**Hand-over note: remote-controlled mouse toy for cats**

The customer is a components maker with its own lines and toolroom. They want a pet product of their own to fill them: 200,000 a year. They'll pay for tooling, but want few different tools. It sells in the cheap-to-middle range, so cost matters in every piece.

The product is a small radio-controlled mouse on wheels. A cat chases it while the owner steers or rests, so it must run by itself as well as from the customer's existing 2.4 GHz remote.

What they need:

- Everything within 100 mm long, 75 mm wide and 80 mm high, for the shelf box. No more than 90 g.
- At least 0.9 m/s on hard indoor floors, and turning on the spot.
- Running by itself, it notices a pale wall 100 mm ahead.
- Cats turn it over. It must be back on its wheels within 3 s without help.
- It survives a cat standing on its back: 50 N.
- A feather lure of 3 g clips on at the tail.
- 0.6 hours of play from a charge, and recharging in under 3 hours.
- It charges from an ordinary USB-C lead. Plug grips measure up to 12.35 × 6.5 mm and must go fully home. The socket has to be covered in play.
- Hair winds round anything that turns. The owner must be able to clear the drive wheels without tools.
- It stops when the radio is lost, when the battery is flat and while it charges.

It must look like a mouse from every side, with no screws in sight when it stands on the floor. Their assembly staff are used to pressing, plugging and screwing by hand, and they want to test the working inside before it is closed up.

---

**What the floor and the cat demand**

I budget 78 g, or 0.77 N. Driving takes little force. The hard cases are a cat's 50 N on the back, the car lying upside down, and hair.

**1. Two driven wheels and a nose castor**

Separate left and right drives turn the car on the spot. A steered front axle needs its own actuator and can't do that. The tyres are 35 mm across, and an 8.2 mm roller runs 44.8 mm ahead of the axle. Its fork trails by 3 mm and swivels right round. The pivot has 0.12 mm of play over 10 mm, so it leans by only 0.7°.

**2. Motors across the body, one above the other**

An N20 motor is 15 mm long, and its pinion ends 4.9 mm beyond the can. Two end to end need 39.8 mm, and the 40 mm body has 37 mm inside. So they lie side by side, 11.4 mm apart, facing opposite ways. One drive is then the other turned half round, and every gear, plate and cover serves both sides from one tool.

**3. Three small gear stages, 28:1**

- Speed: 16,000 rpm / 28 = 571 rpm, which on 35 mm tyres is 1.05 m/s.
- Torque: 1.44 mN m/A × 28 × 0.73 efficiency gives 4.1 mN m per wheel at the rated 0.14 A, and 12.6 at the 0.43 A peak.
- Force: 4.12 / 17.5 = 0.235 N per wheel, 0.47 N for both. Rolling at 5% of the weight takes 0.04 N. Starts are held to 0.09 A, or 0.30 N, which leaves 0.26 N to accelerate the car.

Two stages would need wheels of about 48 teeth, 15 mm across. Three need only 27 and 28 teeth at module 0.3, 9 mm across. The half-shafts are 2 mm steel in greased acetal bores. With a cat over the axle, each wheel takes 25 N at 4.4 mm from the bearing's mouth: 110 N mm / 0.785 mm³ = 140 MPa.

Peak torque would give 1.4 N, nearly twice the car's weight. Grip then sets the push, and the car can rear, so the controller limits the current in starts and stops.

**4. Righting without a third motor**

Wheels taller than the body would let it run either way up, but the tail stands 27 mm above the back. A righting arm needs another drive. Instead, a stiff tail props up the rump, and a 6.9 g steel plate sits behind the right flank, 15.6 mm off centre: 6.9 × 15.6 / 78 = 1.4 mm of offset. The car should roll onto a tyre, and short bursts to and fro then turn it over. Bumps on the back would stop that roll, so the ears stand at most 1 mm proud and the light bar 0.15 mm.

**5. An eye that its own shell can't blind**

A pulsed infrared emitter and a receiver sit behind a black polycarbonate mask that passes infrared. White ABS carries light round a simple dividing wall, so each has a black hood of its own.

**6. One cell, one upright board**

The cell is 3.7 V, 300 mAh: 1.11 Wh / 1.5 W = 0.74 h. Both motors stalled draw about 0.95 A, inside its 1.5 A rating. It lies in the belly with 1 mm free above it for swelling. The main board stands across the body, which brings the USB-C socket and the switch to the left flank and the lamps under the back. One silicone flap covers the socket and works the switch. A 12.8 × 7 mm relief lets the plug's grip in.

**7. A skin in two shells and two flanks**

Left and right halves would put a seam through the face and back. I part the body at axle height instead. The flanks are separate panels, because their relief and hair collars must leave a mould along the axle. Pressed onto the gear covers, they also hold the main board, so drives, board and panels form a core that runs on the bench before closing. Four screws enter from below.

**8. Wheels that pull off**

Each hub snaps over two barbed prongs on a 4 mm hexagon. I aim for 5 N on and 12 N off.

**Making 200,000 a year**

- ABS shells, panels, hubs and baffle, and polycarbonate mask and light bar: injection moulded, with draft and with gates off the seats.
- Acetal plates, covers, output gears, fork, roller and wheel adapters, and nylon pinions and compound gears: injection moulded. The gears are gated in recesses, clear of teeth and thrust faces.
- Tail: injection-moulded TPU.
- Tyres and flap: pressed silicone, which strips off its undercuts.
- Righting weight: blanked from 3 mm steel in one stroke and zinc plated.
- Castor pivot and roller pin: cold headed, then hardened and tempered. Half-shafts: drawn wire with rolled knurls.
- Foam tape: die-cut. Two boards: etched and machine placed, the infrared one supplied with its leads soldered on.
- Bought: motors and cell with their leads on, 1 mm gear pins, 1.7 mm screws, socket, switch and plugs. The plugs come crimped onto the leads of motors, cell and infrared board.

**Leads**

Two run to each motor, two to the cell and four to the infrared board. All plug into the main board, none crosses a moving joint, and each has 15 mm of slack for unplugging.

**Assembly**

1. Press the pinions onto the motors and the output gears onto the half-shafts.
2. Put the two motor plates back to back and slide in a motor from each side. Add pins, gears, shafts and grease, then screw on the covers.
3. Fit the flap to the left panel and glue the weight into the right one. Press both on with the main board between them, plug in the motors and test.
4. Fit castor, tape and cell in the lower shell. Lower in the core, then the infrared board with its hoods glued on, and plug in the cell last.
5. Glue mask and light bar into the upper shell, close the body, drive the four screws and press in the tail.
6. Press on the adapters and snap on the wheels.

For service, the wheels pull off by hand, and four screws open the body.

**Check against the brief**

- Size: met, 90.2 × 67 × 68.5 mm over tail and hubs, and 91.7 mm long when the castor swings forward in reverse.
- Mass: met by the 78 g budget; weigh the first samples.
- Speed: 1.05 m/s by calculation at 3.7 V; to be tested on a nearly flat cell.
- Turning on the spot: met.
- Wall at 100 mm: to be tested. The threshold is set on samples.
- Righting in 3 s: missed. Set down on its right ear, the car may stay there. The ears must be lowered on trial shells until it always rolls off and rights itself in time, at some cost in likeness.
- 50 N: to be tested. With the cat over the axle the half-shafts bend at 140 MPa, or 280 MPa if one wheel takes it all, and hold, as drawn bolt steel yields at about 400 MPa. Right over the nose the roller pin bends at 25 N × 1.6 mm / 0.098 mm³, about 400 MPa, and 50 N × (3 − 1.25) mm bends the castor pivot's 1.2 mm tip at about 515 MPa, until the fork leans on its well. Soft bolt steel can yield there, so both pins are hardened and tempered to class 10.9, 900 MPa.
- 3 g lure: to be tested. It clips to the tail's ring, 3.1 mm thick with a 12.3 mm opening, which the lure's clip must suit. I estimate the centre of mass 10.8 mm ahead of the axle and 19 mm up. At rated current, 0.47 N × 19 mm = 9 mN m lifts the nose, and 0.77 N × 10.8 mm = 8.3 holds it, before the rotors' inertia takes its share. The lure raises the centre to 20.6 mm and takes off 0.03 N × 30 mm = 0.9, so the controller holds starts to 0.09 A, though they get slower: 0.30 N × 20.6 mm = 6.2 against 7.4. Stopping in reverse lifts the nose too, and there gear friction helps to brake, so the controller holds it to 0.04 A: 1.44 × 28 × 0.04 / 0.73 = 2.2 mN m per wheel, 0.25 N for both, and 0.25 N × 20.6 mm = 5.2. Try both with the lure on.
- Play: met with a new cell, 0.74 h at an average of 1.5 W.
- Charging: 300 mAh / 150 mA = 2 h plus the taper at the end; to be tested.
- Covered socket: met. Plug grip: the relief has room for it; that the open flap bends clear is to be tested.
- Hair: the wheels come off without tools; the pull is to be tested.
- Stops: the controller brakes both motors in all three cases; to be tested with its software.
- Few tools: partly met. Both drives share theirs, and the two flanks, of one material and nearly one weight, are moulded together in one larger tool. That still leaves 18 moulds. Is that few enough for the customer? If not, more pieces of one material must share a tool, the acetal ones first.
- Hand assembly: partly met. The motors, cell and infrared board come with leads and plugs on, so nobody solders or crimps at the bench. But mask, light bar, weight and hoods need glue; will the customer accept the gluing?
- Test before closing: met for drives and main board. The infrared board can run too once the cell is plugged in, but its mask comes only with the upper shell.
- Customer's remote and running by itself: to be tested with the software, which needs the remote's radio protocol from the customer.
- Hidden screws: met. The likeness is for the customer to judge.
- Cost: not costed. Pieces, tools and assembly must be priced before release.

One trade-off remains. The belly clears the floor by only 2 mm, so this is a hard-floor toy.

The tail is a plug-in piece and isn't sized for the pull test of children's toys. A child could pull it off and choke, and the flap and the hubs come off by hand as well, so box and leaflet must warn that this is a cat's toy, to be kept from small children. The warning doesn't remove the hazard, and a cat can bite pieces off too. This stays open: the pull that tail and flap bear must be worked out and tested, and the customer must establish whether the car counts as a children's toy by law. If it does, these pieces need a firmer hold.

**The ears hold up the release**

The model that follows doesn't have the lower ears yet. Their height must be settled before release.

design.py (build123d, millimetres) builds the pieces and their assembly, and ends with product, the parts list, where each made piece names the folder of its shop programs. Its other words: bodies: what moves as one, the first standing still; joins: how the copies of a body hold; joints: a tree, each at 0 in the pose drawn; couples: gears, screws, belts and cables; rolls: how it runs on the floor; cables: drawn only; order: each copy with the way it comes from, and how far; show: about six seconds of the product at work; along: threaded on before the wire is fixed; limbs: a latch, tab or flap that bends as part of its piece; carries: the load of its use; yearly: how many are made in a year; spec: the ratings, loads, sizes and flows of such a product; drives: what moves each axis; tools: tool points with their payload. Part 1 of 2:

FILE: design.py
"""Mouse-shaped cat toy car: two geared motors, a nose castor, an infrared eye and a ring tail. The nose points to -x, the left flank to -y."""
import functools
import math

from build123d import *


# Body: an egg, widest at axle height, where the shells part
EGG_X, AXLE_Z = -14, 17.5
NOSE, RUMP, CROWN, KEEL, FLANK = 39.4, 34.5, 24, 15.5, 20  # from the egg's centre
FULLNESS = {"brow": 1.85, "back": 2.05, "chin": 2.5, "seat": 2.6, "across": 2.65}  # 2 is an ellipse
WALL = 1.5
DRAFT = 0.6
GAP = 0.1  # between mouldings that sit in each other
LIP_H, LIP_T = 1.2, 0.95  # the lower shell's locating lip
GATE_NOTCH = (5, 0.6)  # in the lower shell's rim at the rump, for the vestige of the upper shell's gate: width, depth

# Ears: crescents that open forward and down
EAR_X, EAR_Z, EAR_SINK = -28.7, 33.3, 0.05  # their feet and tips end so far under the skin
EAR_ROWS = [(-120, 3, -0.04, 0.7, 0.5), (-90, 2.8, 0.1, 1.3, 0.8), (-60, 2.7, 0.3, 1.9, 1.2), (-30, 2.8, 0.6, 2.4, 1.2), (0, 3, 0.85, 2.8, 1), (30, 3.1, 1, 2.9, 0.9), (60, 3.1, 1, 2.9, 0.9),
            (90, 3, 0.9, 2.8, 0.9), (120, 2.8, 0.7, 2.5, 0.9), (150, 2.8, 0.45, 2.1, 0.8), (180, 3, 0.15, 1.5, 0.7), (205, 3.2, -0.04, 0.9, 0.6)]  # angle up from the rump's side; the crest's radius and height; widths of hollow and back

# Mask, light bar and flap
MASK_HALF = [(-41.9, 0, 2), (-41.1, 3.4, 2), (-38.5, 7, 2), (-36.6, 10.4, 2), (-36.0, 13.1, 5), (-36.7, 14.9, 16), (-38.6, 15.5, 25), (-42.3, 14.4, 28), (-45.8, 12.2, 28), (-47.8, 9.6, 25), (-48.4, 5.6, 22), (-48.2, 0, 20)]  # x, y, draft of its edge
FLANGE, FLANGE_IN = 0.9, 2.6  # how far a flange laps behind the shell, and the depth of its back
MASK_T = 1.3
BAR_X0, BAR_X1, BAR_W, BAR_PROUD = -35.6, -8, 2.9, 0.15
LAMP_Z, PRISM_GAP, PRISM_T, PRISM_W = 31.9, 1.3, 1.6, 4
FLAP_Z, FLAP_SEAT, FLAP_PROUD, FLAP_FOLD = 15.4, 18, 0.2, -24.2
FLAP_HALF = [(-19.8, 0), (-21.3, 1.8), (-24.3, 3.6), (-27.7, 5.1), (-30.8, 3.9), (-32.3, 0)]  # x, height over its middle
TETHER_X, TETHER, TETHER_BARB, TETHER_LAND, TETHER_CONE, PULL_L = -22.4, (1.7, 4), 0.5, 1.2, 30, 4  # the stem's section, its foot, and the flat tab that it is drawn in by
TETHER_MOUTH, TETHER_LEAD_IN = (2.3, 4.3), 0.4  # the flared mouth of its hole in the panel, and its depth
LATCH_X, LATCH_T, LATCH_W, LATCH_BEAD = -31.7, 1, 3, 0.45  # the tongue that hooks behind the panel
HINGE_W, NAIL_GAP, NAIL_NOTCH = 1.4, 0.5, (2.2, 3.6)
NUB, NUB_SHIFT, NUB_WINDOW = (1.2, 2.2), 0.2, (2.2, 2.8)  # the nub's tip stands clear of the board's edge
FLAP_SKIN, FLAP_RIM, NUB_GAP, PEG_SQUEEZE, PEG_L = 0.8, 0.9, 0.2, 0.2, 1.4

# Flank panels
PANEL = [(-40.7, 17.1), (-39.6, 18.4), (-37, 19), (-33.7, 19.7), (-29.7, 21.4), (-26, 24), (-22.2, 27.7), (-18, 30.9), (-13, 32.8), (-8, 33.5), (-3.5, 33.4), (1.5, 32.4),
         (8, 28.6), (12, 23), (13, 17.5), (11.4, 12.4), (6, 8.2), (-1, 6.6), (-8, 6.4), (-18, 7.1), (-25.7, 8.4), (-31.9, 10.3), (-37, 13), (-39.9, 15.4)]  # x, z
PANEL_FACE, PANEL_FIELD, PANEL_BACK, PANEL_BORDER, PANEL_FOOT = 0.35, 0.75, 1.8, 0.9, 11.7
PANEL_GATE_X, PANEL_GATE_ROOM = -10, 3.5  # the gate on a panel's foot, and the gap for its vestige in the rib behind it
SCALE_AT, SCALE_PITCH, SCALE_TILT, SCALE_ARM, SCALE_W = (-20.6, 22.4), 4.2, 10, 1.8, 0.8
COLLAR_D, COLLAR_END = 10.4, 22.3  # hair guard round the wheel's socket
PEG_D, PEG_TOP, PEG_FLATS, PEG_BOSS = 2, 16.5, 1.95, 4.4  # a gear cover's round peg is pressed into a hexagonal socket of the panel
GUIDES, GUIDE_T, GUIDE_KEY = {"left": (12.8, 21.2), "right": (14.8, 17.6)}, 1.2, 1  # forks that hold the main board: y of the mouth, z
WEIGHT, WEIGHT_AT, WEIGHT_ROUND, WEIGHT_FRAME = (20.5, 16.4, 3), (-14.2, 17.1, 19.6), 1.5, (1, 1.2)  # righting weight: size, middle of its seat, corners, wall and height of its frame
WEIGHT_SHOULDERS = ((4.8, 5), (7.3, 7.8))  # its upper corners slope, in front along the panel's tongue and behind past the peg's socket: along, down

# Wheels, along their axis from the inner face
WHEEL_Y, WHEEL_D, WHEEL_W, CAP_D = 20.5, 35, 13, 13.8
LOBES, LOBE_SWIRL = 7, 18
TYRE_ROWS = [(0, 15.4, 0), (0.5, 16.4, 0), (1.3, 17.1, 0), (2.3, 17.4, 0), (3.3, WHEEL_D / 2, 0), (4.5, 17.3, 0.05), (5.8, 16.9, 0.25), (7.1, 16.2, 0.55), (8.3, 15.3, 0.9), (9.4, 14.2, 1.2),
             (10.4, 12.9, 1.45), (11.2, 11.5, 1.65), (11.8, 10, 1.8), (12.2, 8.4, 1.85), (12.4, 6.7, 1.85)]  # height, radius, depth of the creases
CREASE_ANGLES = {"left": 160, "right": 5}
HUB_R, HUB_RIM, HUB_NECK, HUB_WALL, HUB_RIBS = 12, 1.4, 7, 1.5, 6
TYRE_STRETCH, HUB_BEAD, TYRE_GROOVE, SPLINES, SPLINE_H = 0.3, 0.5, (0.35, 0.5), 12, 0.3  # the tyre is stretched over the hub's splines, and closes behind the bead on its rim
HEX, HEX_PLAY, HEX_L, ADAPTER_D, ADAPTER_Y, SOCKET_D = 4, 0.12, 10.8, 6, 19.9, 7
CATCH_Z, CATCH_BARB, CATCH_W, CATCH_HOLD, PRONG_L, PRONG_SLOT = 9.9, 0.35, 2, 50, 6.2, (1.9, 2.3)  # the wheel's detent: 5 N on, 12 N off

# Tail
TAIL_ROWS = [(4.2, 34.0, 50, 5.4), (7.6, 36.8, 54, 3.9), (11, 38.9, 61, 2.6), (15, 40.9, 60, 2.0), (18.2, 43.6, 38, 1.85), (20.1, 47.5, 22, 1.7), (22, 51.6, 30, 1.55), (24.6, 55.5, 38, 1.2)]  # x, z, lean, radius
RING_AT, RING_LEAN, RING_R, RING_CORD = (30, 61.3), 43, 7.7, 3.1
PLUG_X, PLUG_L, PLUG_W, PLUG_SEAT, PLUG_BARB = 6.3, 5.4, 4, 30, 0.5
PLUG_TIP, PLUG_SLIT, PLUG_SLIT_TOP = 27.5, 1.2, 33

# Nose castor
ROLLER_X, ROLLER_D, ROLLER_W, ROLLER_HUB = -44.8, 8.2, 2.4, 2.8
CHEEK_R, CHEEK_ROUND, FORK_W = 2.4, 0.9, 6
FORK_TOP, BRIDGE_FOOT, BRIDGE_X, BRIDGE_R = 9.7, 8, 0.8, 1.5  # the bridge joins the cheeks over the roller
TRAIL, STEM_D, STEM_TOP, THRUST_D, ROLLER_GAP = 3, 3.2, 11.4, 2.5, 0.3
PIVOT_D, PIVOT_BORE, PIVOT_BOSS, PIVOT_FLOAT, PIVOT_TIP = 1.8, 1.92, 21.4, 0.3, (1.2, 3.2)  # greased; the tip below its shoulder: diameter, length
PIVOT_HEAD, ROLLER_PIN_HEAD, PIN_POINT, KNURL_BITE = (3, 0.8), (1.7, 0.3), 0.25, 0.04  # heads: diameter, height
PIVOT_X, PIVOT_L = ROLLER_X - TRAIL, PIVOT_BOSS - STEM_TOP + PIVOT_FLOAT
CASTOR_WELL = [(8.1, 0), (7.9, 4.6), (7.2, 6.7), (5.6, 8.3), (3.2, FORK_TOP + 0.4), (STEM_D / 2 + 0.25, FORK_TOP + 0.4), (STEM_D / 2 + 0.2, STEM_TOP)]  # radius, z

# Drive, in its own frame: x toward the motors, z outward from the car's middle
DRIVE_TILT = 27
MODULE, PINION_TEETH, WHEEL_TEETH, OUTPUT_TEETH = 0.3, 9, 27, 28  # 3 x 3 x 3.11 = 28:1
PINION_FORM, WHEEL_FORM = (0.6, 1.5, 0.9), (-0.6, 0.8, 1.6)  # in modules: profile shift, tip over and root under the pitch circle
TOOTH_THINNING, CENTRE_PLAY = 0.01, 0.05  # contact ratio 1.43 as drawn, 1.2 with all play taken up, 1.05 with 0.05 of moulding error as well
STAGE_ANGLES = (29, 24, 8)  # axle to second pin, to first pin, to motor
GATE_R, GATE_WELL = 2.6, (1.2, 0.3)  # the gears' pin gates lie sunk, off teeth and thrust faces: width and depth of the recess
FACE, PINION_FACE, MOTOR_PINION_L, LAYER = 1.4, 2.2, 3.6, 1.9  # 0.5 lies between one wheel and the gated face of the next
PINION_ROOM = 0.6  # over the motor pinion's gate
MOTOR_D, MOTOR_FLATS, MOTOR_L, MOTOR_NOSE, MOTOR_SHAFT, MOTOR_FACE, MOTOR_TAGS, MOTOR_TAG_L = 12, 10, 15, 4, 1, 5, 4, 1.4  # N20 can
MOTOR_TIP, MOTOR_FLAT, PINION_SEAT = 3.8, 0.2, 1.3  # from the can's face: the shaft's end, the depth of its flat, the flat's shoulder
PLATE_TOP, GEAR_Z, COVER_IN, COVER_TOP, BOX_WALL = 6.2, 6.6, 12.6, 13.7, 1.0
PLATE_FILLET, CAN_EDGE = 0.6, 0.6  # round the floors of the motor plate's pockets, and the drawn edge of the can that seats in one
BOX_AXLE_R, BOX_PIN_R, BOX_PINION_R, BOX_MOTOR_R = 5.8, 5.6, 3.3, 7.25
BOX_SCREW, EAR_TOP, SPIGOT_D, LUG_T = (6.7, -5.3), 8.2, 2.9, 2.2
SHAFT_D, SHAFT_L, SHAFT_Z, BEARING_D, SHAFT_FIT = 2, 23.5, 1.3, 2.08, 1.98  # the knurl carries the torque, so the acetal hubs stretch by only 1%
OUTPUT_HUB_D, OUTPUT_HUB_TOP, SHOULDER_D, SHOULDER_TOP, JOURNAL_D, JOURNAL_TOP = 3.8, 14.5, 6.4, 15.7, 4.4, 19.4
PIN_D, PIN_BORE, PIN_FIT, PIN_L, PIN_Z = 1, 1.08, 0.99, (8, 10), (5.1, 3.9)  # lengths and feet of the first and second pin
PIN_TOP = [z + length for z, length in zip(PIN_Z, PIN_L)]

# Screws for plastics, 1.7 mm
SCREW_D, SCREW_HEAD, SCREW_CLEAR, SCREW_PILOT, BOSS_D, DRIVER_WAY = 1.7, 3.2, 1.9, 1.35, 3.6, 4.1
TOWERS = [(x, side * y, top) for x, y, top in ((-33.2, 4.8, 27.5), (11.5, 5, 22)) for side in (-1, 1)]  # x, y, where the shells' bosses meet
TOWER_FLOOR, PILOT_L = 1.3, 8.6

# Cell 602030 and boards
CELL_T, CELL_W, CELL_L, CELL_EDGE, CELL_X, CELL_Z = 6, 20, 31.5, 1.5, -29.5, 4.7  # 1 mm is free above it, for swelling
CELL_GUARD, TAPE = 4.5, 0.5  # the protection board's end, which doesn't swell
RIB_Y, RIB_T, RIB_TOP, LEAD_IN = 11.05, 1.0, 10.4, 0.5
BOARD_T, BOARD_X, BOARD_W, BOARD_FOOT, BOARD_TOP = 1, -26.2, 33.6, 8.6, 35
BOARD_NOTCH, BOARD_SILL, NOTCH_CORNER = CELL_W / 2 + 0.4, CELL_Z + CELL_T + 0.7, 1
BOARD_HALF = [(0, BOARD_SILL), (BOARD_NOTCH - NOTCH_CORNER, BOARD_SILL), (BOARD_NOTCH, BOARD_SILL - NOTCH_CORNER), (BOARD_NOTCH, BOARD_FOOT), (12.4, BOARD_FOOT), (13.6, 9.9), (15.7, 9.9),
              (BOARD_W / 2, 11.5), (BOARD_W / 2, 20.4), (13.6, 22), (13.6, 29.5), (8.6, BOARD_TOP), (0, BOARD_TOP)]  # across, z
USB_CORNER = [(16.1, 9.9), (BOARD_W / 2, 10.6)]  # the board's lower corner is fuller under the charging socket
USB_W, USB_H, USB_L, USB_MOUTH = 8.94, 3.26, 6.8, (8.34, 2.56)  # USB-C receptacle
USB_GRIP, USB_GRIP_GAP = (7, 12.8), 0.4  # room for the largest grip of a USB-C plug, 6.5 x 12.35, and how far it stops off the mouth
SWITCH_Y, SWITCH_H, SWITCH_REACH, SWITCH_TRAVEL = 14.4, 1.35, 2.1, 0.2
SOCKETS = {"left motor": (10.8, 20.6), "right motor": (-10.4, 25.4), "eye": (10.2, 27.4), "cell": (12.6, 14.2)}  # y, z on the main board's front
JST_SH, HIROSE_DF13 = (1, 3, 2.9, 4.25, 6.3), (1.25, 2.9, 3.4, 3.6, 5.3)  # pitch, length beyond the pins, depth, height, height with the plug
EYE_X, EYE_W, EYE_SILL, EYE_TOP, EYE_RIB_Y = -36.9, 17.6, 16, 32, 7.3
EYE_HALF = [(0, EYE_SILL - 1.5), (EYE_RIB_Y - 0.7, EYE_SILL - 1.5), (EYE_RIB_Y - 0.7, EYE_SILL), (EYE_W / 2, EYE_SILL), (EYE_W / 2, 29.8), (5.5, EYE_TOP), (0, EYE_TOP)]  # across, z
OPTIC_Y, OPTIC_Z, BAFFLE_PEG, BAFFLE_PEG_D, EYE_PADS_Z, EYE_PAD_PITCH = 4.2, 28.8, (5.5, 24.2), 1.5, 21, 1.27
BAFFLE_W, HOOD_BORE, HOOD_WALL, HOOD_ROUND, HOOD_L, HOOD_DROP = 14, (4.8, 2.3), 1.1, 0.3, 7, 1.2  # a hood's bore clears the pads of a 1206 case, and its ceiling drops toward the mouth
HOOD_CHEEK = [(1.7, 3.3), (1.3, 5.8), (0.2, HOOD_L)]  # the edge of a hood's side, from the roof's end forward: height over the bore's floor, distance from the board


def toward(start, length, angle):
    return start[0] + length * math.cos(math.radians(angle)), start[1] + length * math.sin(math.radians(angle))


def centres(teeth):
    return MODULE * (teeth + PINION_TEETH) / 2 + CENTRE_PLAY


SECOND_PIN = toward((0, 0), centres(OUTPUT_TEETH), STAGE_ANGLES[0])
FIRST_PIN = toward(SECOND_PIN, centres(WHEEL_TEETH), STAGE_ANGLES[1])
MOTOR_AT = toward(FIRST_PIN, centres(WHEEL_TEETH), STAGE_ANGLES[2])
OTHER_MOTOR_AT = (MOTOR_AT[0], -MOTOR_AT[1])
OUTPUT_Z = GEAR_Z + 2 * LAYER
SIDES = {"left": -1, "right": 1}
DRIVE = {name: Plane((0, 0, AXLE_Z), x_dir=(-math.cos(math.radians(DRIVE_TILT)), 0, math.sin(math.radians(DRIVE_TILT))), z_dir=(0, side, 0)) for name, side in SIDES.items()}
MAIN_BOARD = Plane((BOARD_X, 0, 0), x_dir=(0, -1, 0), z_dir=(-1, 0, 0))
EYE_BOARD = Plane((EYE_X, 0, 0), x_dir=(0, -1, 0), z_dir=(-1, 0, 0))
USB_X, SWITCH_X = BOARD_X - BOARD_T - USB_H / 2, BOARD_X + SWITCH_H / 2
SLOPE = math.tan(math.radians(DRAFT))
UP, DOWN = (Align.CENTER, Align.CENTER, Align.MIN), (Align.CENTER, Align.CENTER, Align.MAX)


# ---------------------------------------------------------------- the egg and the outlines cut from it

def quarter(behind, above, depth):
    """Half length, half height and fullness of one quarter of the side outline."""
    name = ("back" if behind else "brow") if above else ("seat" if behind else "chin")
    return (RUMP if behind else NOSE) - depth, (CROWN if above else KEEL) - depth, FULLNESS[name]


def oval(angle, fullness):
    c, s = math.cos(math.radians(angle)), math.sin(math.radians(angle))
    r = (abs(c) ** fullness + abs(s) ** fullness) ** (-1 / fullness)
    return r * c, r * s


def flank_y(x, z, depth=0.0):
    """Half the width of the egg at x and z."""
    a, b, n = quarter(x > EGG_X, z > AXLE_Z, depth)
    m, size = FULLNESS["across"], (abs((x - EGG_X) / a) ** n + abs((z - AXLE_Z) / b) ** n) ** (1 / n)
    return (FLANK - depth) * (1 - size ** m) ** (1 / m)


def roof_z(x, y, depth=0.0):
    """The height of the egg's back at x and y."""
    a, b, n = quarter(x > EGG_X, True, depth)
    m = FULLNESS["across"]
    return AXLE_Z + b * ((1 - abs(y / (FLANK - depth)) ** m) ** (n / m) - abs((x - EGG_X) / a) ** n) ** (1 / n)


@functools.cache
def egg(depth=0.0):
    """The skin, or what lies so deep under it: the side outline, lofted from flank to flank."""
    side = []
    for angle in range(-90, 270, 10):
        a, b, n = quarter(angle < 90, 0 < angle < 180, depth)
        c, s = oval(angle, n)
        side.append((a * c, b * s))
    sections = []
    for angle in range(-80, 81, 10):
        size, y = oval(angle, FULLNESS["across"])
        sections.append(Wire([Edge.make_spline([Vector(EGG_X + x * size, y * (FLANK - depth), AXLE_Z + z * size) for x, z in side], periodic=True)]))
    return Solid.make_loft(sections)


def waist(depth, z):
    """The egg's outline at the parting, laid at height z."""
    points = [oval(angle, FULLNESS["across"]) for angle in range(0, 360, 10)]
    return Face(Wire([Edge.make_spline([Vector(EGG_X + c * ((RUMP if c > 0 else NOSE) - depth), s * (FLANK - depth), z) for c, s in points], periodic=True)]))


def outline(points, grow=0.0):
    """A smooth closed face through the points, larger by grow all round."""
    turn = sum(a[0] * b[1] - a[1] * b[0] for a, b in zip(points, points[1:] + points[:1]))
    points = [Vector(*p) for p in (points if turn > 0 else points[::-1])]
    curve = Edge.make_spline(points, periodic=True)
    return Face(Wire([Edge.make_spline([p + curve.tangent_at(p).cross(Vector(0, 0, 1)) * grow for p in points], periodic=True)]))


def across(face, y0, y1):
    """A face in x and z, drawn out from y0 to y1."""
    return Solid.extrude(Plane.XZ.offset(-y0) * face, (0, y1 - y0, 0))


def upright(face, z0=AXLE_Z + 2, z1=50):
    return Solid.extrude(Pos(0, 0, z0) * face, (0, 0, z1 - z0))


def panel_prism(grow, y0=-30, y1=30):
    return across(outline(PANEL, grow), y0, y1)


def flank_openings(grow, reach=30):
    return [panel_prism(grow, side * (RIB_Y - 1.5), side * reach) for side in SIDES.values()]


def mask_plug(grow):
    """What the mask fills, and more above and below: steeply drafted where the face falls away."""
    rows = MASK_HALF + [(x, -y, draft) for x, y, draft in MASK_HALF[-2:0:-1]]
    curve = Edge.make_spline([Vector(x, y) for x, y, _ in rows], periodic=True)
    steps = [0]
    for a, b in zip(rows, rows[1:] + rows[:1]):
        steps.append(steps[-1] + math.dist(a[:2], b[:2]))
    sections = []
    for z in (21.5, 37):
        points = [Vector(x, y, z) - curve.tangent_at(Vector(x, y)).cross(Vector(0, 0, -1)) * (grow + (z - roof_z(x, y)) * math.tan(math.radians(draft))) for x, y, draft in rows]
        sections.append(Wire([Edge.make_spline(points, periodic=True, parameters=steps)]))
    return Solid.make_loft(sections, ruled=True)


def flap_face(grow):
    return outline([(x, FLAP_Z + h) for x, h in FLAP_HALF] + [(x, FLAP_Z - h) for x, h in FLAP_HALF[-2:0:-1]], grow)


def bar_prism(grow, z0=30):
    with BuildSketch() as slot:
        with Locations(((BAR_X0 + BAR_X1) / 2, 0)):
            SlotOverall(BAR_X1 - BAR_X0 + 2 * grow, BAR_W + 2 * grow)
    return upright(slot.face(), z0)


def slab(x0, x1, y0, y1, z0, z1):
    return Solid.make_box(abs(x1 - x0), abs(y1 - y0), abs(z1 - z0), Plane((min(x0, x1), min(y0, y1), min(z0, z1))))


def post(x, y, d, tip, root):
    """A round post, or a core pin, of diameter d at its tip, drafted toward its root."""
    length = abs(root - tip)
    return Solid.make_cone(d / 2, d / 2 + length * SLOPE, length, Plane((x, y, tip), z_dir=(0, 0, root - tip)))


def rib(x0, x1, y0, y1, tip, root):
    """An upright rib, or a core blade, of that size at its tip, drafted toward its root."""
    with BuildPart() as wedge:
        for z, more in ((tip, 0), (root, 2 * abs(root - tip) * SLOPE)):
            with BuildSketch(Plane(((x0 + x1) / 2, (y0 + y1) / 2, z))):
                Rectangle(abs(x1 - x0) + more, abs(y1 - y0) + more)
        loft(ruled=True)
    return wedge.part


def turned(points, x=0.0, y=0.0):
    """A polygon of radius and height, revolved about an upright axis."""
    return Solid.revolve(Face(Wire.make_polygon([(x + r, y, z) for r, z in points])), 360, Axis((x, y, 0), (0, 0, 1)))


def board_slot(x, floor, mouth):
    """The section, in x and along the slot, of a slot for the board whose back is at x. Its mouth is flared."""
    way, middle, half = math.copysign(1, mouth - floor), x - BOARD_T / 2, BOARD_T / 2 + GAP
    side = [(half, floor), (half, mouth - way * 1.5 * LEAD_IN), (half + LEAD_IN, mouth), (half + LEAD_IN, mouth + way)]
    return Face(Wire.make_polygon([(middle + w, h) for w, h in side] + [(middle - w, h) for w, h in side[::-1]]))


def grip_room(grow=0.0):
    """Lets the charging plug go home."""
    with BuildSketch() as room:
        with Locations((USB_X, FLAP_Z)):
            RectangleRounded(*(size + 2 * grow for size in USB_GRIP), 0.5)
    return across(room.face(), grow - FLAP_SEAT - USB_GRIP_GAP, -60)


def belt(circles, grow=0.0):
    """The face inside a belt round circles (x, y, radius), given anticlockwise."""
    circles = [(x, y, r + grow) for x, y, r in circles]
    pairs = list(zip(circles, circles[1:] + circles[:1]))
    normals = [math.degrees(math.atan2(b[1] - a[1], b[0] - a[0]) - math.acos((a[2] - b[2]) / math.dist(a[:2], b[:2]))) for a, b in pairs]
    edges = []
    for (a, b), out, after in zip(pairs, normals, normals[1:] + normals[:1]):
        edges.append(Edge.make_line(toward(a, a[2], out), toward(b, b[2], out)))
        edges.append(Edge.make_three_point_arc(*(toward(b, b[2], out + (after - out) % 360 * k) for k in (0, 0.5, 1))))
    return Face(Wire(edges))


COVER_BELT = [(0, 0, BOX_AXLE_R), (*FIRST_PIN, BOX_PIN_R), (*MOTOR_AT, BOX_PINION_R), (*FIRST_PIN, BOX_PIN_R)]


def plate_face(grow=0.0):
    with BuildSketch() as plate:
        for at in (MOTOR_AT, OTHER_MOTOR_AT):
            add(belt([(0, 0, BOX_AXLE_R), (*at, BOX_MOTOR_R)], grow))
    return plate.face()


# ---------------------------------------------------------------- shells

def left_ear():
    """A soft crescent, highest behind. Its hollow and both its tips run out into the skin, and its flanks are gentle enough to leave the mould."""
    step, y = 0.01, flank_y(EAR_X, EAR_Z)
    normal = Vector(y - flank_y(EAR_X + step, EAR_Z), -step, y - flank_y(EAR_X, EAR_Z + step))
    seat = Plane((EAR_X, -y, EAR_Z), x_dir=Vector(0, 0, 1).cross(normal), z_dir=normal)

    def over_skin(angle, r, high):
        point = seat.from_local_coords(toward((0, 0), r, angle))
        for _ in range(3):
            point -= seat.z_dir * seat.z_dir.Y * (flank_y(point.X, point.Z) + point.Y)
        return r, seat.to_local_coords(point).Z + high

    with BuildPart() as crescent:
        for angle, r, high, inner, outer in EAR_ROWS:
            hollow = [(r - inner, -EAR_SINK), (r - 0.4 * inner, 0.1 * high), (r - 0.25 * inner, high), (r, high)]
            back = [(r, high), (r + 0.35 * outer, high), (r + 0.65 * outer, 0.45 * high), (r + outer, -EAR_SINK)]
            spoke = seat.x_dir.rotate(Axis((0, 0, 0), seat.z_dir), angle)
            with BuildSketch(Plane(seat.origin, x_dir=spoke, z_dir=spoke.cross(seat.z_dir))):
                with BuildLine():
                    for flank in (hollow, back):
                        Bezier(*(over_skin(angle, *point) for point in flank))
                    Polyline(*(over_skin(angle, *point) for point in (back[-1], (r, -WALL / 2), hollow[0])))
                make_face()
        loft()
    return crescent.part


def tail_slot(grow, z0, z1, draft=DRAFT):
    """The tail's socket, of its size at z0 and widening toward z1. It is square in front and round behind, so the tail fits one way only."""
    with BuildPart() as slot:
        with BuildSketch(Plane((PLUG_X, 0, z0))) as key:
            Rectangle(PLUG_L + 2 * grow, PLUG_W + 2 * grow)
            fillet(key.vertices().group_by(Axis.X)[-1], PLUG_W / 2 + grow - 0.1)
            fillet(key.vertices().group_by(Axis.X)[0], 0.3 + grow)
        extrude(amount=z1 - z0, taper=-draft)
    return slot.part


def make_upper_shell():
    with BuildPart() as ribs:
        for x, y, top in TOWERS:
            add(post(x, y, BOSS_D, top, 42))
        add(tail_slot(1.1, PLUG_SEAT, 42))
        for side in SIDES.values():
            add(rib(-15, -7.5, side * 3.4, side * 4.4, 35.6, 42))  # bears on the motor plates
            add(rib(BOARD_X - BOARD_T - 1.3, BOARD_X + 1.3, side * 6.9, side * 7.9, BOARD_TOP - 1.5, 42))  # takes the main board's top edge
            add(rib(-3, 2, side * (RIB_Y - RIB_T / 2), side * (RIB_Y + RIB_T / 2), 32.5, 42))  # backs the panel's tongue
        add(rib(EYE_X - 2, EYE_X + 0.1, -0.5, 0.5, EYE_TOP + GAP, 42))  # keeps the infrared board down
        add(Solid.extrude(DRIVE["left"].offset(-6) * plate_face(GAP), (0, -12, 0)), mode=Mode.SUBTRACT)
        add(across(board_slot(BOARD_X, BOARD_TOP + GAP, BOARD_TOP - 1.5), -9, 9), mode=Mode.SUBTRACT)
    with BuildPart() as ledge:  # carries the mask
        add(mask_plug(0.8))
        add(egg(FLANGE_IN - 0.2), mode=Mode.SUBTRACT)
    with BuildPart() as recess:
        add(mask_plug(0))
        add(egg(MASK_T + 0.05), mode=Mode.SUBTRACT)
    with BuildPart() as room:
        add(egg(WALL))
        for rest in (ledge, ribs):
            add(rest.part, mode=Mode.SUBTRACT)
    with BuildPart() as shell:
        add(egg())
        split(bisect_by=Plane.XY.offset(AXLE_Z), keep=Keep.TOP)
        ear = left_ear()
        add([ear, ear.mirror(Plane.XZ)])
        add(room.part, mode=Mode.SUBTRACT)
        for opening in (*flank_openings(0), recess.part, mask_plug(-0.8), bar_prism(0, EYE_TOP + 2)):
            add(opening, mode=Mode.SUBTRACT)
        add([tail_slot(0, PLUG_SEAT - 0.5, 42), grip_room()], mode=Mode.SUBTRACT)
        for x, y, top in TOWERS:
            add(turned([(0, top), (SCREW_PILOT / 2 + 0.25, top), (SCREW_PILOT / 2 + 0.02, top + 0.3), (SCREW_PILOT / 2 + 0.02 - PILOT_L * SLOPE, top + PILOT_L), (0, top + PILOT_L)], x, y), mode=Mode.SUBTRACT)
    return shell.part


def castor_well(grow):
    top = CASTOR_WELL[-1][1] + grow
    return turned([(0, 0), *((r + grow, z + grow * (z > 0)) for r, z in CASTOR_WELL), (0, top)], PIVOT_X)


def gate_notch(grow, start):
    """From x = start out through the rump. Its ends slope at 45 degrees."""
    half, floor = GATE_NOTCH[0] / 2 + grow, AXLE_Z - GATE_NOTCH[1] - grow
    return Solid.extrude(Face(Wire.make_polygon([(start, -half, floor), (start, half, floor), (start, half + 1, floor + 1), (start, -half - 1, floor + 1)])), (40, 0, 0))


def make_lower_shell():
    with BuildPart() as ribs:
        for name, side in SIDES.items():
            y0, y1 = side * (RIB_Y - RIB_T / 2), side * (RIB_Y + RIB_T / 2)
            add(rib(BOARD_X - BOARD_T - 1.3, 5.6, y0, y1, RIB_TOP, 1))  # side of the cell's pocket
            add(rib(-14 if name == "left" else -5.6, 5.5, y0 + side * 0.02, y1 - side * 0.02, 14.4, RIB_TOP - 1))  # cradle of the drive
            add(Solid.extrude(DRIVE[name].offset(9) * belt(COVER_BELT, GAP), (0, side * 4, 0)), mode=Mode.SUBTRACT)
            add(rib(EYE_X - BOARD_T - 1.3, TOWERS[0][0] - 0.5, side * (EYE_RIB_Y - RIB_T / 2), side * (EYE_RIB_Y + RIB_T / 2), EYE_SILL + 3, 1))
        add(rib(PANEL_GATE_X - PANEL_GATE_ROOM / 2, PANEL_GATE_X + PANEL_GATE_ROOM / 2, -FLANK, FLANK, 0, AXLE_Z), mode=Mode.SUBTRACT)
        add(slab(CELL_X + CELL_GUARD + 1, CELL_X + CELL_L - 1, -6, 6, 1, CELL_Z - TAPE))  # flat for the foam tape
        add(rib(CELL_X + CELL_L + 0.6, CELL_X + CELL_L + 1.6, -6, 6, CELL_Z + 3, 1))
        add([across(board_slot(BOARD_X, BOARD_FOOT, RIB_TOP), -13, 13), across(board_slot(EYE_X, EYE_SILL, EYE_SILL + 3), -10, 10)], mode=Mode.SUBTRACT)
        for x, y, top in TOWERS:
            add(post(x, y, DRIVER_WAY + 2, top + 0.6, 1))
        add([castor_well(1.3), post(PIVOT_X, 0, PIVOT_D + 2.2, PIVOT_BOSS, STEM_TOP + 0.5)])
        add(rib(EGG_X - NOSE + WALL + 0.6, PIVOT_X, -1, 1, AXLE_Z + 0.6, STEM_TOP - 1))  # ties the castor's bearing to the nose
        add(egg(WALL / 2), mode=Mode.INTERSECT)
    with BuildPart() as lip:
        face, top, low = WALL + 0.15, AXLE_Z + LIP_H, AXLE_Z - 7
        extrude(waist(1, low), AXLE_Z - GAP - low, dir=(0, 0, 1))
        extrude(waist(face, AXLE_Z - 1), LIP_H + 1, dir=(0, 0, 1))
        loft([waist(face + LIP_T + 0.15, low - 1), waist(face + LIP_T, top + 1)], ruled=True, mode=Mode.SUBTRACT)
        add(rib(min(PANEL)[0] - 3, max(PANEL)[0] + 1.8, -30, 30, 0, 30), mode=Mode.SUBTRACT)
        add(egg(WALL / 3), mode=Mode.INTERSECT)
    with BuildPart() as bed:  # takes the cell's corners
        add(slab(CELL_X - 0.3, CELL_X + CELL_L + 0.3, -CELL_W / 2 - 0.2, CELL_W / 2 + 0.2, CELL_Z - GAP, RIB_TOP))
        fillet(bed.edges().filter_by(Axis.X).group_by(Axis.Z)[0], CELL_EDGE)
    with BuildPart() as shell:
        add(egg())
        split(bisect_by=Plane.XY.offset(AXLE_Z), keep=Keep.BOTTOM)
        add([egg(WALL), panel_prism(0)], mode=Mode.SUBTRACT)
        add(bed.part, mode=Mode.SUBTRACT)
        add(lip.part)
        add(ribs.part)
        add(gate_notch(0, EGG_X + RUMP - WALL - GAP), mode=Mode.SUBTRACT)
        add(castor_well(0), mode=Mode.SUBTRACT)
        with Locations((PIVOT_X, 0, PIVOT_BOSS)):
            CounterSinkHole(PIVOT_BORE / 2, PIVOT_BORE / 2 + 0.25, PIVOT_L + 1, 60)
        for x, y, top in TOWERS:
            add(post(x, y, DRIVER_WAY, top - TOWER_FLOOR, 0), mode=Mode.SUBTRACT)
            with Locations((x, y, top + 0.6)):
                CounterBoreHole(SCREW_CLEAR / 2, BOSS_D / 2 + GAP, 0.6, 3)
    return shell.part


def scale_field(keep_out):
    """The sunk field of a panel, less the three-armed scales that stand in it."""
    with BuildSketch() as scale:
        with PolarLocations(0, 3, SCALE_TILT + 30):
            Rectangle(SCALE_ARM, SCALE_W, align=(Align.MIN, Align.CENTER))
    spots = [toward(toward(SCALE_AT, i * SCALE_PITCH, SCALE_TILT), j * SCALE_PITCH, SCALE_TILT + 60) for i in range(-8, 11) for j in range(-6, 5)]
    field = outline(PANEL, -PANEL_BORDER)
    with BuildSketch() as sunk:
        add(field)
        with Locations((0, AXLE_Z)):
            Circle(COLLAR_D / 2 + 6, mode=Mode.SUBTRACT)
        add(slab(0, 30, 0, 40, 0, 1).faces().sort_by(Axis.Z)[0], mode=Mode.SUBTRACT)
        if keep_out:
            add(keep_out, mode=Mode.SUBTRACT)
        with Locations(*[p for p in spots if field.distance_to(Vector(*p)) < 1]):
            add(scale.sketch, mode=Mode.SUBTRACT)
    return [face for face in sunk.faces() if face.area > 0.5]


def panel_holders(name):
    """Behind a panel: the socket for the gear cover's peg, and the fork for the main board. They make drive, board and panels one rigid core."""
    side, (mouth, z), foot = SIDES[name], GUIDES[name], PIN_TOP[0] + 1 + GAP
    floor = BOARD_W / 2 + 0.15 - GUIDE_KEY * (name == "right")
    with BuildPart() as holders:
        add(DRIVE[name] * post(*FIRST_PIN, PEG_BOSS, foot, FLANK))
        with BuildSketch(DRIVE[name].offset(foot)):
            with Locations(FIRST_PIN):
                RegularPolygon(PEG_FLATS / 2, 6, major_radius=False)
        extrude(amount=FLANK - foot, mode=Mode.SUBTRACT)
        add(DRIVE[name] * turned([(0, foot), (PEG_D / 2 + 0.3, foot), (PEG_D / 2 - 0.2, foot + 0.5), (0, foot + 0.5)], *FIRST_PIN), mode=Mode.SUBTRACT)
        add(slab(BOARD_X - BOARD_T - 1.2, BOARD_X + 1.2, side * mouth, side * FLANK, z - GUIDE_T / 2, z + GUIDE_T / 2))
        add(upright(board_slot(BOARD_X, side * floor, side * mouth), z - GUIDE_T, z + GUIDE_T), mode=Mode.SUBTRACT)
        add(egg(PANEL_BACK - 0.5), mode=Mode.INTERSECT)
    return holders.solids()


def weight_corners():
    x, y, (front, rear) = WEIGHT[0] / 2, WEIGHT[1] / 2, WEIGHT_SHOULDERS
    return [(-x, -y), (x, -y), (x, y - rear[1]), (x - rear[0], y), (front[0] - x, y), (-x, y - front[1])]


def weight_face(grow=0.0):
    with BuildSketch() as blank:
        Polygon(*weight_corners(), align=None)
        fillet(blank.vertices(), WEIGHT_ROUND)
        if grow:
            offset(amount=grow)
    return blank.face()


def weight_seat():
    """Behind the right panel: a low frame, and three ribs that the righting weight is glued on."""
    (length, height, _), (wall, deep) = WEIGHT, WEIGHT_FRAME
    back = Plane(Location(WEIGHT_AT, (90, 0, 0)))
    with BuildPart() as seat:
        with BuildSketch(back.offset(deep)):
            add(weight_face(GAP + wall))
            add(weight_face(GAP), mode=Mode.SUBTRACT)
        extrude(amount=-4)
        with BuildSketch(back):
            with GridLocations(0, height / 4, 1, 3):
                Rectangle(length + 2 * wall, wall)
            add(weight_face(wall / 2), mode=Mode.INTERSECT)
        extrude(amount=-4)
        add(egg(PANEL_BACK - 0.5), mode=Mode.INTERSECT)
    return seat.part


def make_righting_weight():
    """Puts the car's centre of mass 1.4 mm off its middle, so that it doesn't balance on its back but rolls onto a tyre."""
    with BuildPart() as weight:
        with BuildSketch():
            add(weight_face())
        extrude(amount=WEIGHT[2])
    return weight.part


def panel(name):
    side = SIDES[name]
    far, left = side * 30, side < 0
    with BuildPart() as rebate:  # leaves the tongue that lies behind the shells
        add(slab(-60, 30, side * 5, far, 0, 45))
        add([panel_prism(-GAP, 0, side * 31), egg(WALL + GAP)], mode=Mode.SUBTRACT)
    with BuildPart() as relief:
        add([across(face, side * 12, far) for face in scale_field(flap_face(0.5) if left else None)])
        add(egg(PANEL_FIELD), mode=Mode.SUBTRACT)
    with BuildPart() as hollow:
        add(panel_prism(-PANEL_BORDER - 0.1, side * 5, far))
        add(egg(PANEL_BACK), mode=Mode.INTERSECT)
    with BuildPart() as cover:
        add(panel_prism(FLANGE, side * PANEL_FOOT, far))
        add(egg(PANEL_FACE), mode=Mode.INTERSECT)
        add(egg(FLANGE_IN), mode=Mode.SUBTRACT)
        for cut in (rebate, hollow, relief):
            add(cut.part, mode=Mode.SUBTRACT)
        axle = Plane((0, 0, AXLE_Z), z_dir=(0, side, 0))
        inside = flank_y(0, AXLE_Z, WALL - 0.2)
        add(axle * turned([(0, SHOULDER_TOP + GAP), (SHOULDER_D / 2 + 0.2, SHOULDER_TOP + GAP), (SHOULDER_D / 2 + 0.3, inside), (0, inside)]))
        add(axle * turned([(COLLAR_D / 2 - 1.1, inside - 0.2), (COLLAR_D / 2, inside - 0.2), (COLLAR_D / 2 - 0.06, COLLAR_END), (COLLAR_D / 2 - 1.04, COLLAR_END)]))
        add(axle * turned([(0, SHOULDER_TOP), (JOURNAL_D / 2 + 0.45, SHOULDER_TOP), (JOURNAL_D / 2 + GAP, SHOULDER_TOP + 0.45), (JOURNAL_D / 2 + GAP - 0.05, 21), (0, 21)]), mode=Mode.SUBTRACT)
        if left:
            edge = side * (BOARD_W / 2 + 0.15)
            with BuildPart(mode=Mode.PRIVATE) as pad:
                add(across(flap_face(1), edge, far))
                add(egg(1), mode=Mode.INTERSECT)
            add(pad.part)
            add(across(flap_face(0), -FLAP_SEAT, far), mode=Mode.SUBTRACT)
            with BuildSketch(Plane.YZ.offset(BOARD_X - BOARD_T - 0.2)):  # room for the main board's edge
                (foot, low), (_, knee) = USB_CORNER
                Polygon((edge + 0.02, 21), (edge + 0.02, knee - GAP), (-foot, low - 0.2), (-12, low - 0.2), (-12, 21), align=None)
            extrude(amount=BOARD_T + SWITCH_H / 2 + 1.2, dir=(1, 0, 0), mode=Mode.SUBTRACT)
            with BuildSketch(Plane.XZ.offset(12)):
                with Locations((USB_X, FLAP_Z)):
                    SlotOverall(USB_W + 2 * GAP, USB_H + 2 * GAP, rotation=90)
                with Locations((SWITCH_X + 0.1, FLAP_Z)):
                    Rectangle(*NUB_WINDOW)
                    with Locations((-1.5, 0)):
                        Rectangle(2, NUB_WINDOW[1])
                with Locations((TETHER_X, FLAP_Z)):
                    RectangleRounded(*TETHER, 0.5)
                with Locations((LATCH_X, FLAP_Z)):
                    Rectangle(LATCH_T + 1, LATCH_W + 2 * GAP, align=(Align.MIN, Align.CENTER))
            extrude(amount=10, mode=Mode.SUBTRACT)
            for size, corner, depth in ((TETHER, 0.5, TETHER_LEAD_IN), (TETHER_MOUTH, 1.1, 0)):
                with BuildSketch(Plane.XZ.offset(FLAP_SEAT - depth)):
                    with Locations((TETHER_X, FLAP_Z)):
                        RectangleRounded(*size, corner)
            loft(ruled=True, mode=Mode.SUBTRACT)
            with BuildSketch(Plane.XZ.offset(FLAP_SEAT)):  # a nail reaches under the flap's lip
                with Locations((min(FLAP_HALF)[0], FLAP_Z)):
                    SlotOverall(*NAIL_NOTCH[::-1], rotation=90)
            extrude(amount=3, mode=Mode.SUBTRACT)
            add(grip_room(), mode=Mode.SUBTRACT)
        else:
            add(weight_seat())
        add(panel_holders(name))
    return cover.part


def make_left_panel():
    return panel("left")


def make_right_panel():
    return panel("right")


def make_mask():
    with BuildPart() as mask:
        add(mask_plug(-GAP))
        add(egg(), mode=Mode.INTERSECT)
        add(egg(MASK_T), mode=Mode.SUBTRACT)
    return mask.part


def make_light_bar():
    """Spreads the red and green lamps' light along the back; the blue one glows through the white shell. It stands a little proud, which also unsettles an upturned car."""
    rear = BOARD_X - BOARD_T - PRISM_GAP
    with BuildPart() as prism:  # hangs before the lamps, and its 45 degree foot turns their light upward
        add(rib(rear - PRISM_T, rear, -PRISM_W / 2, PRISM_W / 2, LAMP_Z - PRISM_T / 2 + 0.1, roof_z(rear, 0, WALL + 0.5)))
        split(bisect_by=Plane((rear - PRISM_T / 2, 0, LAMP_Z), z_dir=(1, 0, 1)), keep=Keep.TOP)
    with BuildPart() as rebate:
        add(slab(-40, 0, -5, 5, 25, 45))
        add([bar_prism(-GAP, 20), egg(WALL + 0.05)], mode=Mode.SUBTRACT)
    with BuildPart() as bar:
        add(bar_prism(0.7))
        add(egg(-BAR_PROUD), mode=Mode.INTERSECT)
        add(egg(FLANGE_IN), mode=Mode.SUBTRACT)
        add(prism.part)
        add(rebate.part, mode=Mode.SUBTRACT)
        fillet(max(bar.faces(), key=lambda face: face.bounding_box().max.Z + face.center().Z).edges(), BAR_PROUD)
    return bar.part


def flap_hollow(more=0.0):
    """The room under the flap's skin. It runs out through the rim at the hinge."""
    with BuildPart() as hollow:
        add(across(flap_face(more - FLAP_RIM), 1 - FLAP_SEAT, -30))
        add(slab(FLAP_FOLD - HINGE_W / 2 - more, 0, 1 - FLAP_SEAT, -30, FLAP_Z - 6, FLAP_Z + 6))
        add(slab(FLAP_FOLD + HINGE_W / 2 + more, 1, 0, -31, 0, 30), mode=Mode.SUBTRACT)
        add(egg(FLAP_SKIN - FLAP_PROUD - more), mode=Mode.INTERSECT)
    return hollow.part


def make_flap():
    """A skin on a rim, hinged on a broad tether. A beaded tongue and two pegs hold it shut, and a finger bows it until its nub presses the switch."""
    peg, nub_tip = (USB_MOUTH[1] + PEG_SQUEEZE) / 2, FLAP_SEAT - SWITCH_Y - SWITCH_REACH - NUB_GAP
    inward, behind = Plane((0, -FLAP_SEAT, FLAP_Z), x_dir=(1, 0, 0), z_dir=(0, 1, 0)), FLAP_SEAT - BOARD_W / 2 - 0.1
    with BuildPart() as tether:
        with BuildSketch():
            RectangleRounded(*TETHER, 0.5)
        extrude(amount=behind)
        with BuildSketch(Plane.XY.offset(behind)):
            RectangleRounded(*(size + 2 * TETHER_BARB for size in TETHER), 0.5 + TETHER_BARB)
        extrude(amount=TETHER_LAND)
        extrude(tether.faces().sort_by(Axis.Z)[-1], (TETHER_BARB + GAP) / math.tan(math.radians(TETHER_CONE)), taper=TETHER_CONE)
        extrude(tether.faces().sort_by(Axis.Z)[-1], PULL_L)
    with BuildPart() as flap:
        add(across(flap_face(0.02), -FLAP_SEAT, -30))
        add([flap_hollow(), slab(LATCH_X, -40, -FLAP_SEAT, -FLAP_SEAT - NAIL_GAP, 0, 30)], mode=Mode.SUBTRACT)
        add(inward.location * Pos(TETHER_X, 0) * tether.part)
        with BuildSketch(Plane((LATCH_X, -FLAP_SEAT, FLAP_Z))):
            Polygon((0, -3), (LATCH_T, -3), (LATCH_T, behind + 1.3), (0.3, behind + 1.3), (-LATCH_BEAD, behind + 0.4), (-LATCH_BEAD, behind), (0, behind), align=None)
        extrude(amount=LATCH_W / 2, both=True)
        with BuildSketch(inward.offset(nub_tip)):
            with Locations((SWITCH_X + NUB_SHIFT, 0)):
                Rectangle(*NUB)
        extrude(amount=-4, taper=-3)
        for side in SIDES.values():
            add(inward * turned([(0, -3), (peg, -3), (peg, PEG_L - 0.4), (peg - 0.4, PEG_L), (0, PEG_L)], USB_X, side * (USB_MOUTH[0] - USB_MOUTH[1]) / 2))
        add(egg(-FLAP_PROUD), mode=Mode.INTERSECT)
    return flap.part


def plug_slit():
    return slab(PLUG_X - PLUG_L, PLUG_X + PLUG_L, -PLUG_SLIT / 2, PLUG_SLIT / 2, PLUG_TIP - 5, PLUG_SLIT_TOP)


def make_tail():
    """Stiff enough to prop up the rump of an upturned car. Its plug is slit into two prongs, whose square barbs lock under the socket."""
    ring = Plane((RING_AT[0], 0, RING_AT[1]), x_dir=(0, 1, 0), z_dir=(math.cos(math.radians(RING_LEAN)), 0, -math.sin(math.radians(RING_LEAN))))
    with BuildPart() as tail:
        for x, z, lean, r in TAIL_ROWS:
            with BuildSketch(Plane((x, 0, z), x_dir=(0, 1, 0), z_dir=(math.sin(math.radians(lean)), 0, math.cos(math.radians(lean))))):
                Circle(r)
        loft()
        add(egg(), mode=Mode.SUBTRACT)
        with Locations(ring):
            Torus(RING_R, RING_CORD / 2)
        add(tail_slot(-0.03, PLUG_TIP, roof_z(PLUG_X, 0) + 1.2))
        chamfer(tail.edges().group_by(Axis.Z)[0], 0.2)
        with BuildSketch(Plane.YZ.offset(PLUG_X - PLUG_L / 2 + 0.4)):
            flank, ledge = PLUG_W / 2, PLUG_SEAT - 0.05
            Polygon((0, ledge), (0, PLUG_TIP + 0.3), (flank - 0.1, PLUG_TIP + 0.3), (flank + PLUG_BARB, ledge - 0.6), (flank + PLUG_BARB, ledge), align=None)
            mirror(about=Plane.YZ)
        extrude(amount=PLUG_L - PLUG_W / 2 - 0.4)
        add(plug_slit(), mode=Mode.SUBTRACT)
    return tail.part


# ---------------------------------------------------------------- wheels and castor

def hub_form(inset, start, tight=0.0):
    """The hub's drum, shoulder and neck, inset from its outside, from height start up. The drum is smaller by tight."""
    r, neck, shoulder, top, corner = HUB_R - inset - tight, CAP_D / 2 - inset, HUB_NECK - inset, WHEEL_W - inset, 2 - inset
    with BuildPart() as form:
        with BuildSketch(Plane.XZ):
            with BuildLine():
                Polyline((0, top), (0, start), (r + (shoulder - corner - start) * SLOPE, start), (r, shoulder - corner))
                RadiusArc((r, shoulder - corner), (r - corner, shoulder), -corner)
                Polyline((r - corner, shoulder), (neck, shoulder), (neck - 0.06, top - 0.9))
                ThreePointArc((neck - 0.06, top - 0.9), (neck - 0.22, top - 0.55), (neck - 0.6, top - 0.38))
                TangentArc((0, top), (neck - 0.6, top - 0.38), tangent=(1, 0))
            make_face()
        revolve(axis=Axis.Z)
    return form.part


def hexagon(flats, z0, z1):
    """The wheel's drive: so wide at z0, and drafted."""
    with BuildPart() as key:
        with BuildSketch(Plane.XY.offset(z0)):
            RegularPolygon(flats / 2, 6, major_radius=False)
        extrude(amount=z1 - z0, taper=DRAFT)
    return key.part


def catch_window(reach):
    """A slot into the hub's neck, under the tyre: its floor is the ledge that the adapter's barbs spring over."""
    with BuildPart() as window:
        with BuildSketch(Plane.XZ.offset(HEX / 2 + 0.6)):
            with Locations((0, CATCH_Z)):
                Rectangle(HEX + 1, WHEEL_W - HUB_WALL - GAP - CATCH_Z, align=(Align.CENTER, Align.MIN))
        extrude(amount=reach + HEX / 2 + 0.6, dir=(0, 1, 0), taper=-DRAFT)
    return window.part

def make_hub():
    mouth = ADAPTER_Y + 1 - WHEEL_Y
    with BuildPart() as room:
        add(hub_form(HUB_WALL, 0))
        add(post(0, 0, SOCKET_D, mouth, WHEEL_W), mode=Mode.SUBTRACT)
        with PolarLocations(0, HUB_RIBS):
            add(rib(2, HUB_R, -0.5, 0.5, COLLAR_END - WHEEL_Y + 0.6, WHEEL_W), mode=Mode.SUBTRACT)
    with BuildPart() as hub:
        add(hub_form(0, HUB_RIM))
        add(turned([(0, HUB_RIM), (HUB_R + HUB_BEAD, HUB_RIM), (HUB_R + HUB_BEAD, HUB_RIM + 0.3), (HUB_R - HUB_BEAD, HUB_RIM + 1.8), (0, HUB_RIM + 1.8)]))
        with PolarLocations(HUB_R - SPLINE_H, SPLINES):
            add(turned([(0, HUB_RIM), (2 * SPLINE_H, HUB_RIM), (SPLINE_H - 0.1, HUB_NECK - 2), (0, HUB_NECK - 2)]))
        add(room.part, mode=Mode.SUBTRACT)
        add(post(0, 0, SOCKET_D, mouth, HUB_RIM + 1))
        add(hexagon(HEX + HEX_PLAY, mouth, CATCH_Z + GAP), mode=Mode.SUBTRACT)
        add(catch_window(CAP_D / 2 + 0.5), mode=Mode.SUBTRACT)
        add(turned([(0, mouth), (HEX / 2 + 0.55, mouth), (HEX / 2 - 0.2, mouth + 0.75), (0, mouth + 0.75)]), mode=Mode.SUBTRACT)
    return hub.part


def make_tyre():
    pitch, centre = 360 / LOBES, (0, 0)
    with BuildPart() as tyre:
        for z, r, crease in TYRE_ROWS:
            swirl = LOBE_SWIRL * (r - CAP_D / 2) / (WHEEL_D / 2 - CAP_D / 2)
            with BuildSketch(Plane.XY.offset(z).rotated((0, 0, swirl))):
                with BuildLine():
                    for start in (lobe * pitch for lobe in range(LOBES)):
                        ThreePointArc(toward(centre, r - crease, start), toward(centre, r, start + pitch / 2), toward(centre, r - crease, start + pitch))
                make_face()
        loft()
        bore, (deep, wide) = HUB_R - TYRE_STRETCH, TYRE_GROOVE
        add(hub_form(0.03, 0, TYRE_STRETCH), mode=Mode.SUBTRACT)
        add(turned([(0, 0), (bore + 0.6, 0), (bore - 0.1, 0.7), (bore - 0.1, HUB_RIM), (bore + deep, HUB_RIM), (bore - 0.1, HUB_RIM + wide + 0.1), (0, HUB_RIM + wide + 0.1)]), mode=Mode.SUBTRACT)  # lead-in and the bead's groove
    return tyre.part


def adapter_bore(below=0.0):
    depth, r = SHAFT_Z + SHAFT_L - ADAPTER_Y, SHAFT_FIT / 2
    return turned([(0, -below), (r + 0.3 + below * SLOPE, -below), *[(r + 0.3, 0)] * (below > 0), (r, 0.3), (r, depth), (0, depth)])


def make_wheel_adapter():
    """The hexagon drives the wheel. Its end is slit into two barbed prongs, which let the wheel pull off by hand."""
    top, ledge = 1 + HEX_L, WHEEL_Y + CATCH_Z - ADAPTER_Y
    flat = HEX / 2 - (ledge - 1) * SLOPE
    crest = ledge + CATCH_BARB / math.tan(math.radians(CATCH_HOLD))
    with BuildPart() as adapter:
        Cylinder(ADAPTER_D / 2, 1, align=UP)
        add(hexagon(HEX, 1, top))
        chamfer(adapter.edges().group_by(Axis.Z)[-1], 0.2)
        with BuildSketch(Plane.YZ):
            Polygon((0, ledge), (flat, ledge), (flat + CATCH_BARB, crest), (flat + CATCH_BARB, crest + 0.1), (flat - 0.12, top), (0, top), align=None)
            mirror(about=Plane.YZ)
        extrude(amount=CATCH_W / 2, both=True)
        with BuildSketch(Plane.YZ):
            root, mouth = (w / 2 for w in PRONG_SLOT)
            Polygon((-root, top - PRONG_L), (root, top - PRONG_L), (mouth, top), (-mouth, top), align=None)
            fillet(vertices().group_by(Axis.Y)[0], 0.5)
        extrude(amount=HEX, both=True, mode=Mode.SUBTRACT)
        add(adapter_bore(), mode=Mode.SUBTRACT)
    return adapter.part


def make_castor_fork():
    """About its pivot, with the floor at z = 0. The load bears on the narrow ring at the top of its stem."""
    axle, top = (TRAIL, ROLLER_D / 2), STEM_TOP - GAP
    with BuildPart() as fork:
        with BuildSketch(Plane.XZ):
            add(belt([(*axle, CHEEK_R), (BRIDGE_X, FORK_TOP - BRIDGE_R, BRIDGE_R)]))
        extrude(amount=FORK_W / 2, both=True)
        fillet(fork.faces().filter_by(Axis.Y).edges(), CHEEK_ROUND)
        add(turned([(0, BRIDGE_FOOT), (STEM_D / 2, BRIDGE_FOOT), (STEM_D / 2, top - 0.4), (THRUST_D / 2, top), (0, top)]))
        add(fork_slot(), mode=Mode.SUBTRACT)
        with Locations(Plane((axle[0], -FORK_W / 2, axle[1]), z_dir=(0, -1, 0))):
            CounterBoreHole((PIN_D - KNURL_BITE) / 2, ROLLER_PIN_HEAD[0] / 2 + 0.05, ROLLER_PIN_HEAD[1], FORK_W)
        with Locations(Plane((axle[0], 0, axle[1]), z_dir=(0, 1, 0))):
            Cylinder(PIN_D / 2 + 0.02, FORK_W, align=UP, mode=Mode.SUBTRACT)  # the pin's plain end slips into the right cheek
    return fork.part


def fork_slot(below=0.0):
    """The room for the roller between the cheeks, and the pivot's bore."""
    r, half = ROLLER_D / 2 + ROLLER_GAP, ROLLER_HUB / 2 + GAP
    with BuildPart() as slot:
        with BuildSketch(Plane.XZ):
            with Locations((TRAIL, ROLLER_D / 2)):
                Circle(r)
            Polygon((TRAIL, FORK_TOP - 0.2), (TRAIL, BRIDGE_FOOT), (-6, BRIDGE_FOOT), (-6.5, -below), (8.5, -below), (8, FORK_TOP - 0.2), align=None)
        extrude(amount=FORK_W, both=True)
        add(rib(-8, 10, -half, half, FORK_TOP, -below), mode=Mode.INTERSECT)
        Cylinder((PIVOT_TIP[0] - KNURL_BITE) / 2, STEM_TOP + 0.5, align=UP)
    return slot.part


def make_roller():
    with BuildPart() as roller:
        Cylinder(ROLLER_D / 2, ROLLER_W)
        fillet(roller.edges().filter_by(GeomType.CIRCLE), 0.95)
        Cylinder(1.4, ROLLER_HUB)
        Hole(PIN_D / 2 + 0.1)
    return roller.part


def headed_pin(head, *shanks):
    """head and shanks: diameter and length; the shanks follow each other downward from z = 0."""
    # Knurled where it sits in the fork, but drawn smooth
    with BuildPart() as pin:
        Cylinder(head[0] / 2, head[1], align=UP)
        for d, length in shanks:
            with Locations(pin.faces().sort_by(Axis.Z)[0].center()):
                Cylinder(d / 2, length, align=DOWN)
        chamfer(pin.edges().group_by(Axis.Z)[0], PIN_POINT)
    return pin.part


PIVOT_PIN = (PIVOT_HEAD, (PIVOT_D, PIVOT_L), PIVOT_TIP)
ROLLER_PIN = (ROLLER_PIN_HEAD, (PIN_D, FORK_W - ROLLER_PIN_HEAD[1]))


def make_castor_pivot():
    """Pressed in until its shoulder meets the fork, which leaves the end float."""
    return headed_pin(*PIVOT_PIN)


def make_roller_pin():
    return headed_pin(*ROLLER_PIN)


# ---------------------------------------------------------------- drive

def teeth(count):
    """An involute gear's outline, 20 degrees, with a tooth on +x."""
    shift, addendum, dedendum = PINION_FORM if count == PINION_TEETH else WHEEL_FORM
    pitch, pressure = MODULE * count / 2, math.radians(20)
    base, tip, root = pitch * math.cos(pressure), pitch + MODULE * addendum, pitch - MODULE * dedendum
    thick = MODULE * (math.pi / 2 + 2 * shift * math.tan(pressure)) - TOOTH_THINNING

    def half(r):
        roll = math.acos(min(1, base / r))
        return math.degrees(thick / (2 * pitch) + math.tan(pressure) - pressure - math.tan(roll) + roll)

    flank = [max(base, root + 0.05) + (tip - max(base, root + 0.05)) * k for k in (0, 0.4, 1)]
    edges = []
    for k in range(count):
        at = lambda r, angle: toward((0, 0), r, 360 / count * k + angle)
        edges += [Edge.make_line(at(root, -half(flank[0])), at(flank[0], -half(flank[0]))), Edge.make_three_point_arc(*(at(r, -half(r)) for r in flank)),
                  Edge.make_line(at(tip, -half(tip)), at(tip, half(tip))), Edge.make_three_point_arc(*(at(r, half(r)) for r in flank[::-1])),
                  Edge.make_line(at(flank[0], half(flank[0])), at(root, half(flank[0]))), Edge.make_line(at(root, half(flank[0])), at(root, 360 / count - half(flank[0])))]
    return Face(Wire(edges))


def gate_groove():
    """A ring-shaped recess in a wheel's underside."""
    half, depth = GATE_WELL[0] / 2, GATE_WELL[1]
    return turned([(GATE_R - half, 0), (GATE_R + half, 0), (GATE_R + half - 0.15, depth), (GATE_R - half + 0.15, depth)])


def make_motor_pinion():
    """Closed over the shaft's end, where it is gated in a dimple."""
    half, depth = GATE_WELL[0] / 2, GATE_WELL[1]
    with BuildPart() as pinion:
        extrude(teeth(PINION_TEETH), MOTOR_PINION_L)
        with BuildSketch():
            Circle(PIN_FIT / 2)
            split(bisect_by=Plane.YZ.offset(MOTOR_SHAFT / 2 - MOTOR_FLAT), keep=Keep.BOTTOM)
        extrude(amount=MOTOR_TIP - PINION_SEAT + GAP, mode=Mode.SUBTRACT)
        with Locations((0, 0, MOTOR_PINION_L)):
            Cone(half - 0.15, half, depth, align=DOWN, mode=Mode.SUBTRACT)
    return pinion.part


def make_compound_gear():
    with BuildPart() as gear:
        extrude(teeth(WHEEL_TEETH), FACE)
        extrude(teeth(PINION_TEETH), FACE + PINION_FACE)
        Hole(PIN_BORE / 2)
        add(gate_groove(), mode=Mode.SUBTRACT)
    return gear.part


def make_output_gear():
    with BuildPart() as gear:
        extrude(teeth(OUTPUT_TEETH), LAYER)
        Cylinder(OUTPUT_HUB_D / 2, OUTPUT_HUB_TOP - OUTPUT_Z, align=UP)
        Hole(SHAFT_FIT / 2)
        chamfer(gear.edges().filter_by(GeomType.CIRCLE).group_by(Axis.Z)[-1], 0.2)
        chamfer(gear.edges().filter_by(GeomType.CIRCLE).group_by(Axis.Z)[0].filter_by(lambda edge: edge.is_closed), 0.3)
        add(gate_groove(), mode=Mode.SUBTRACT)
    return gear.part
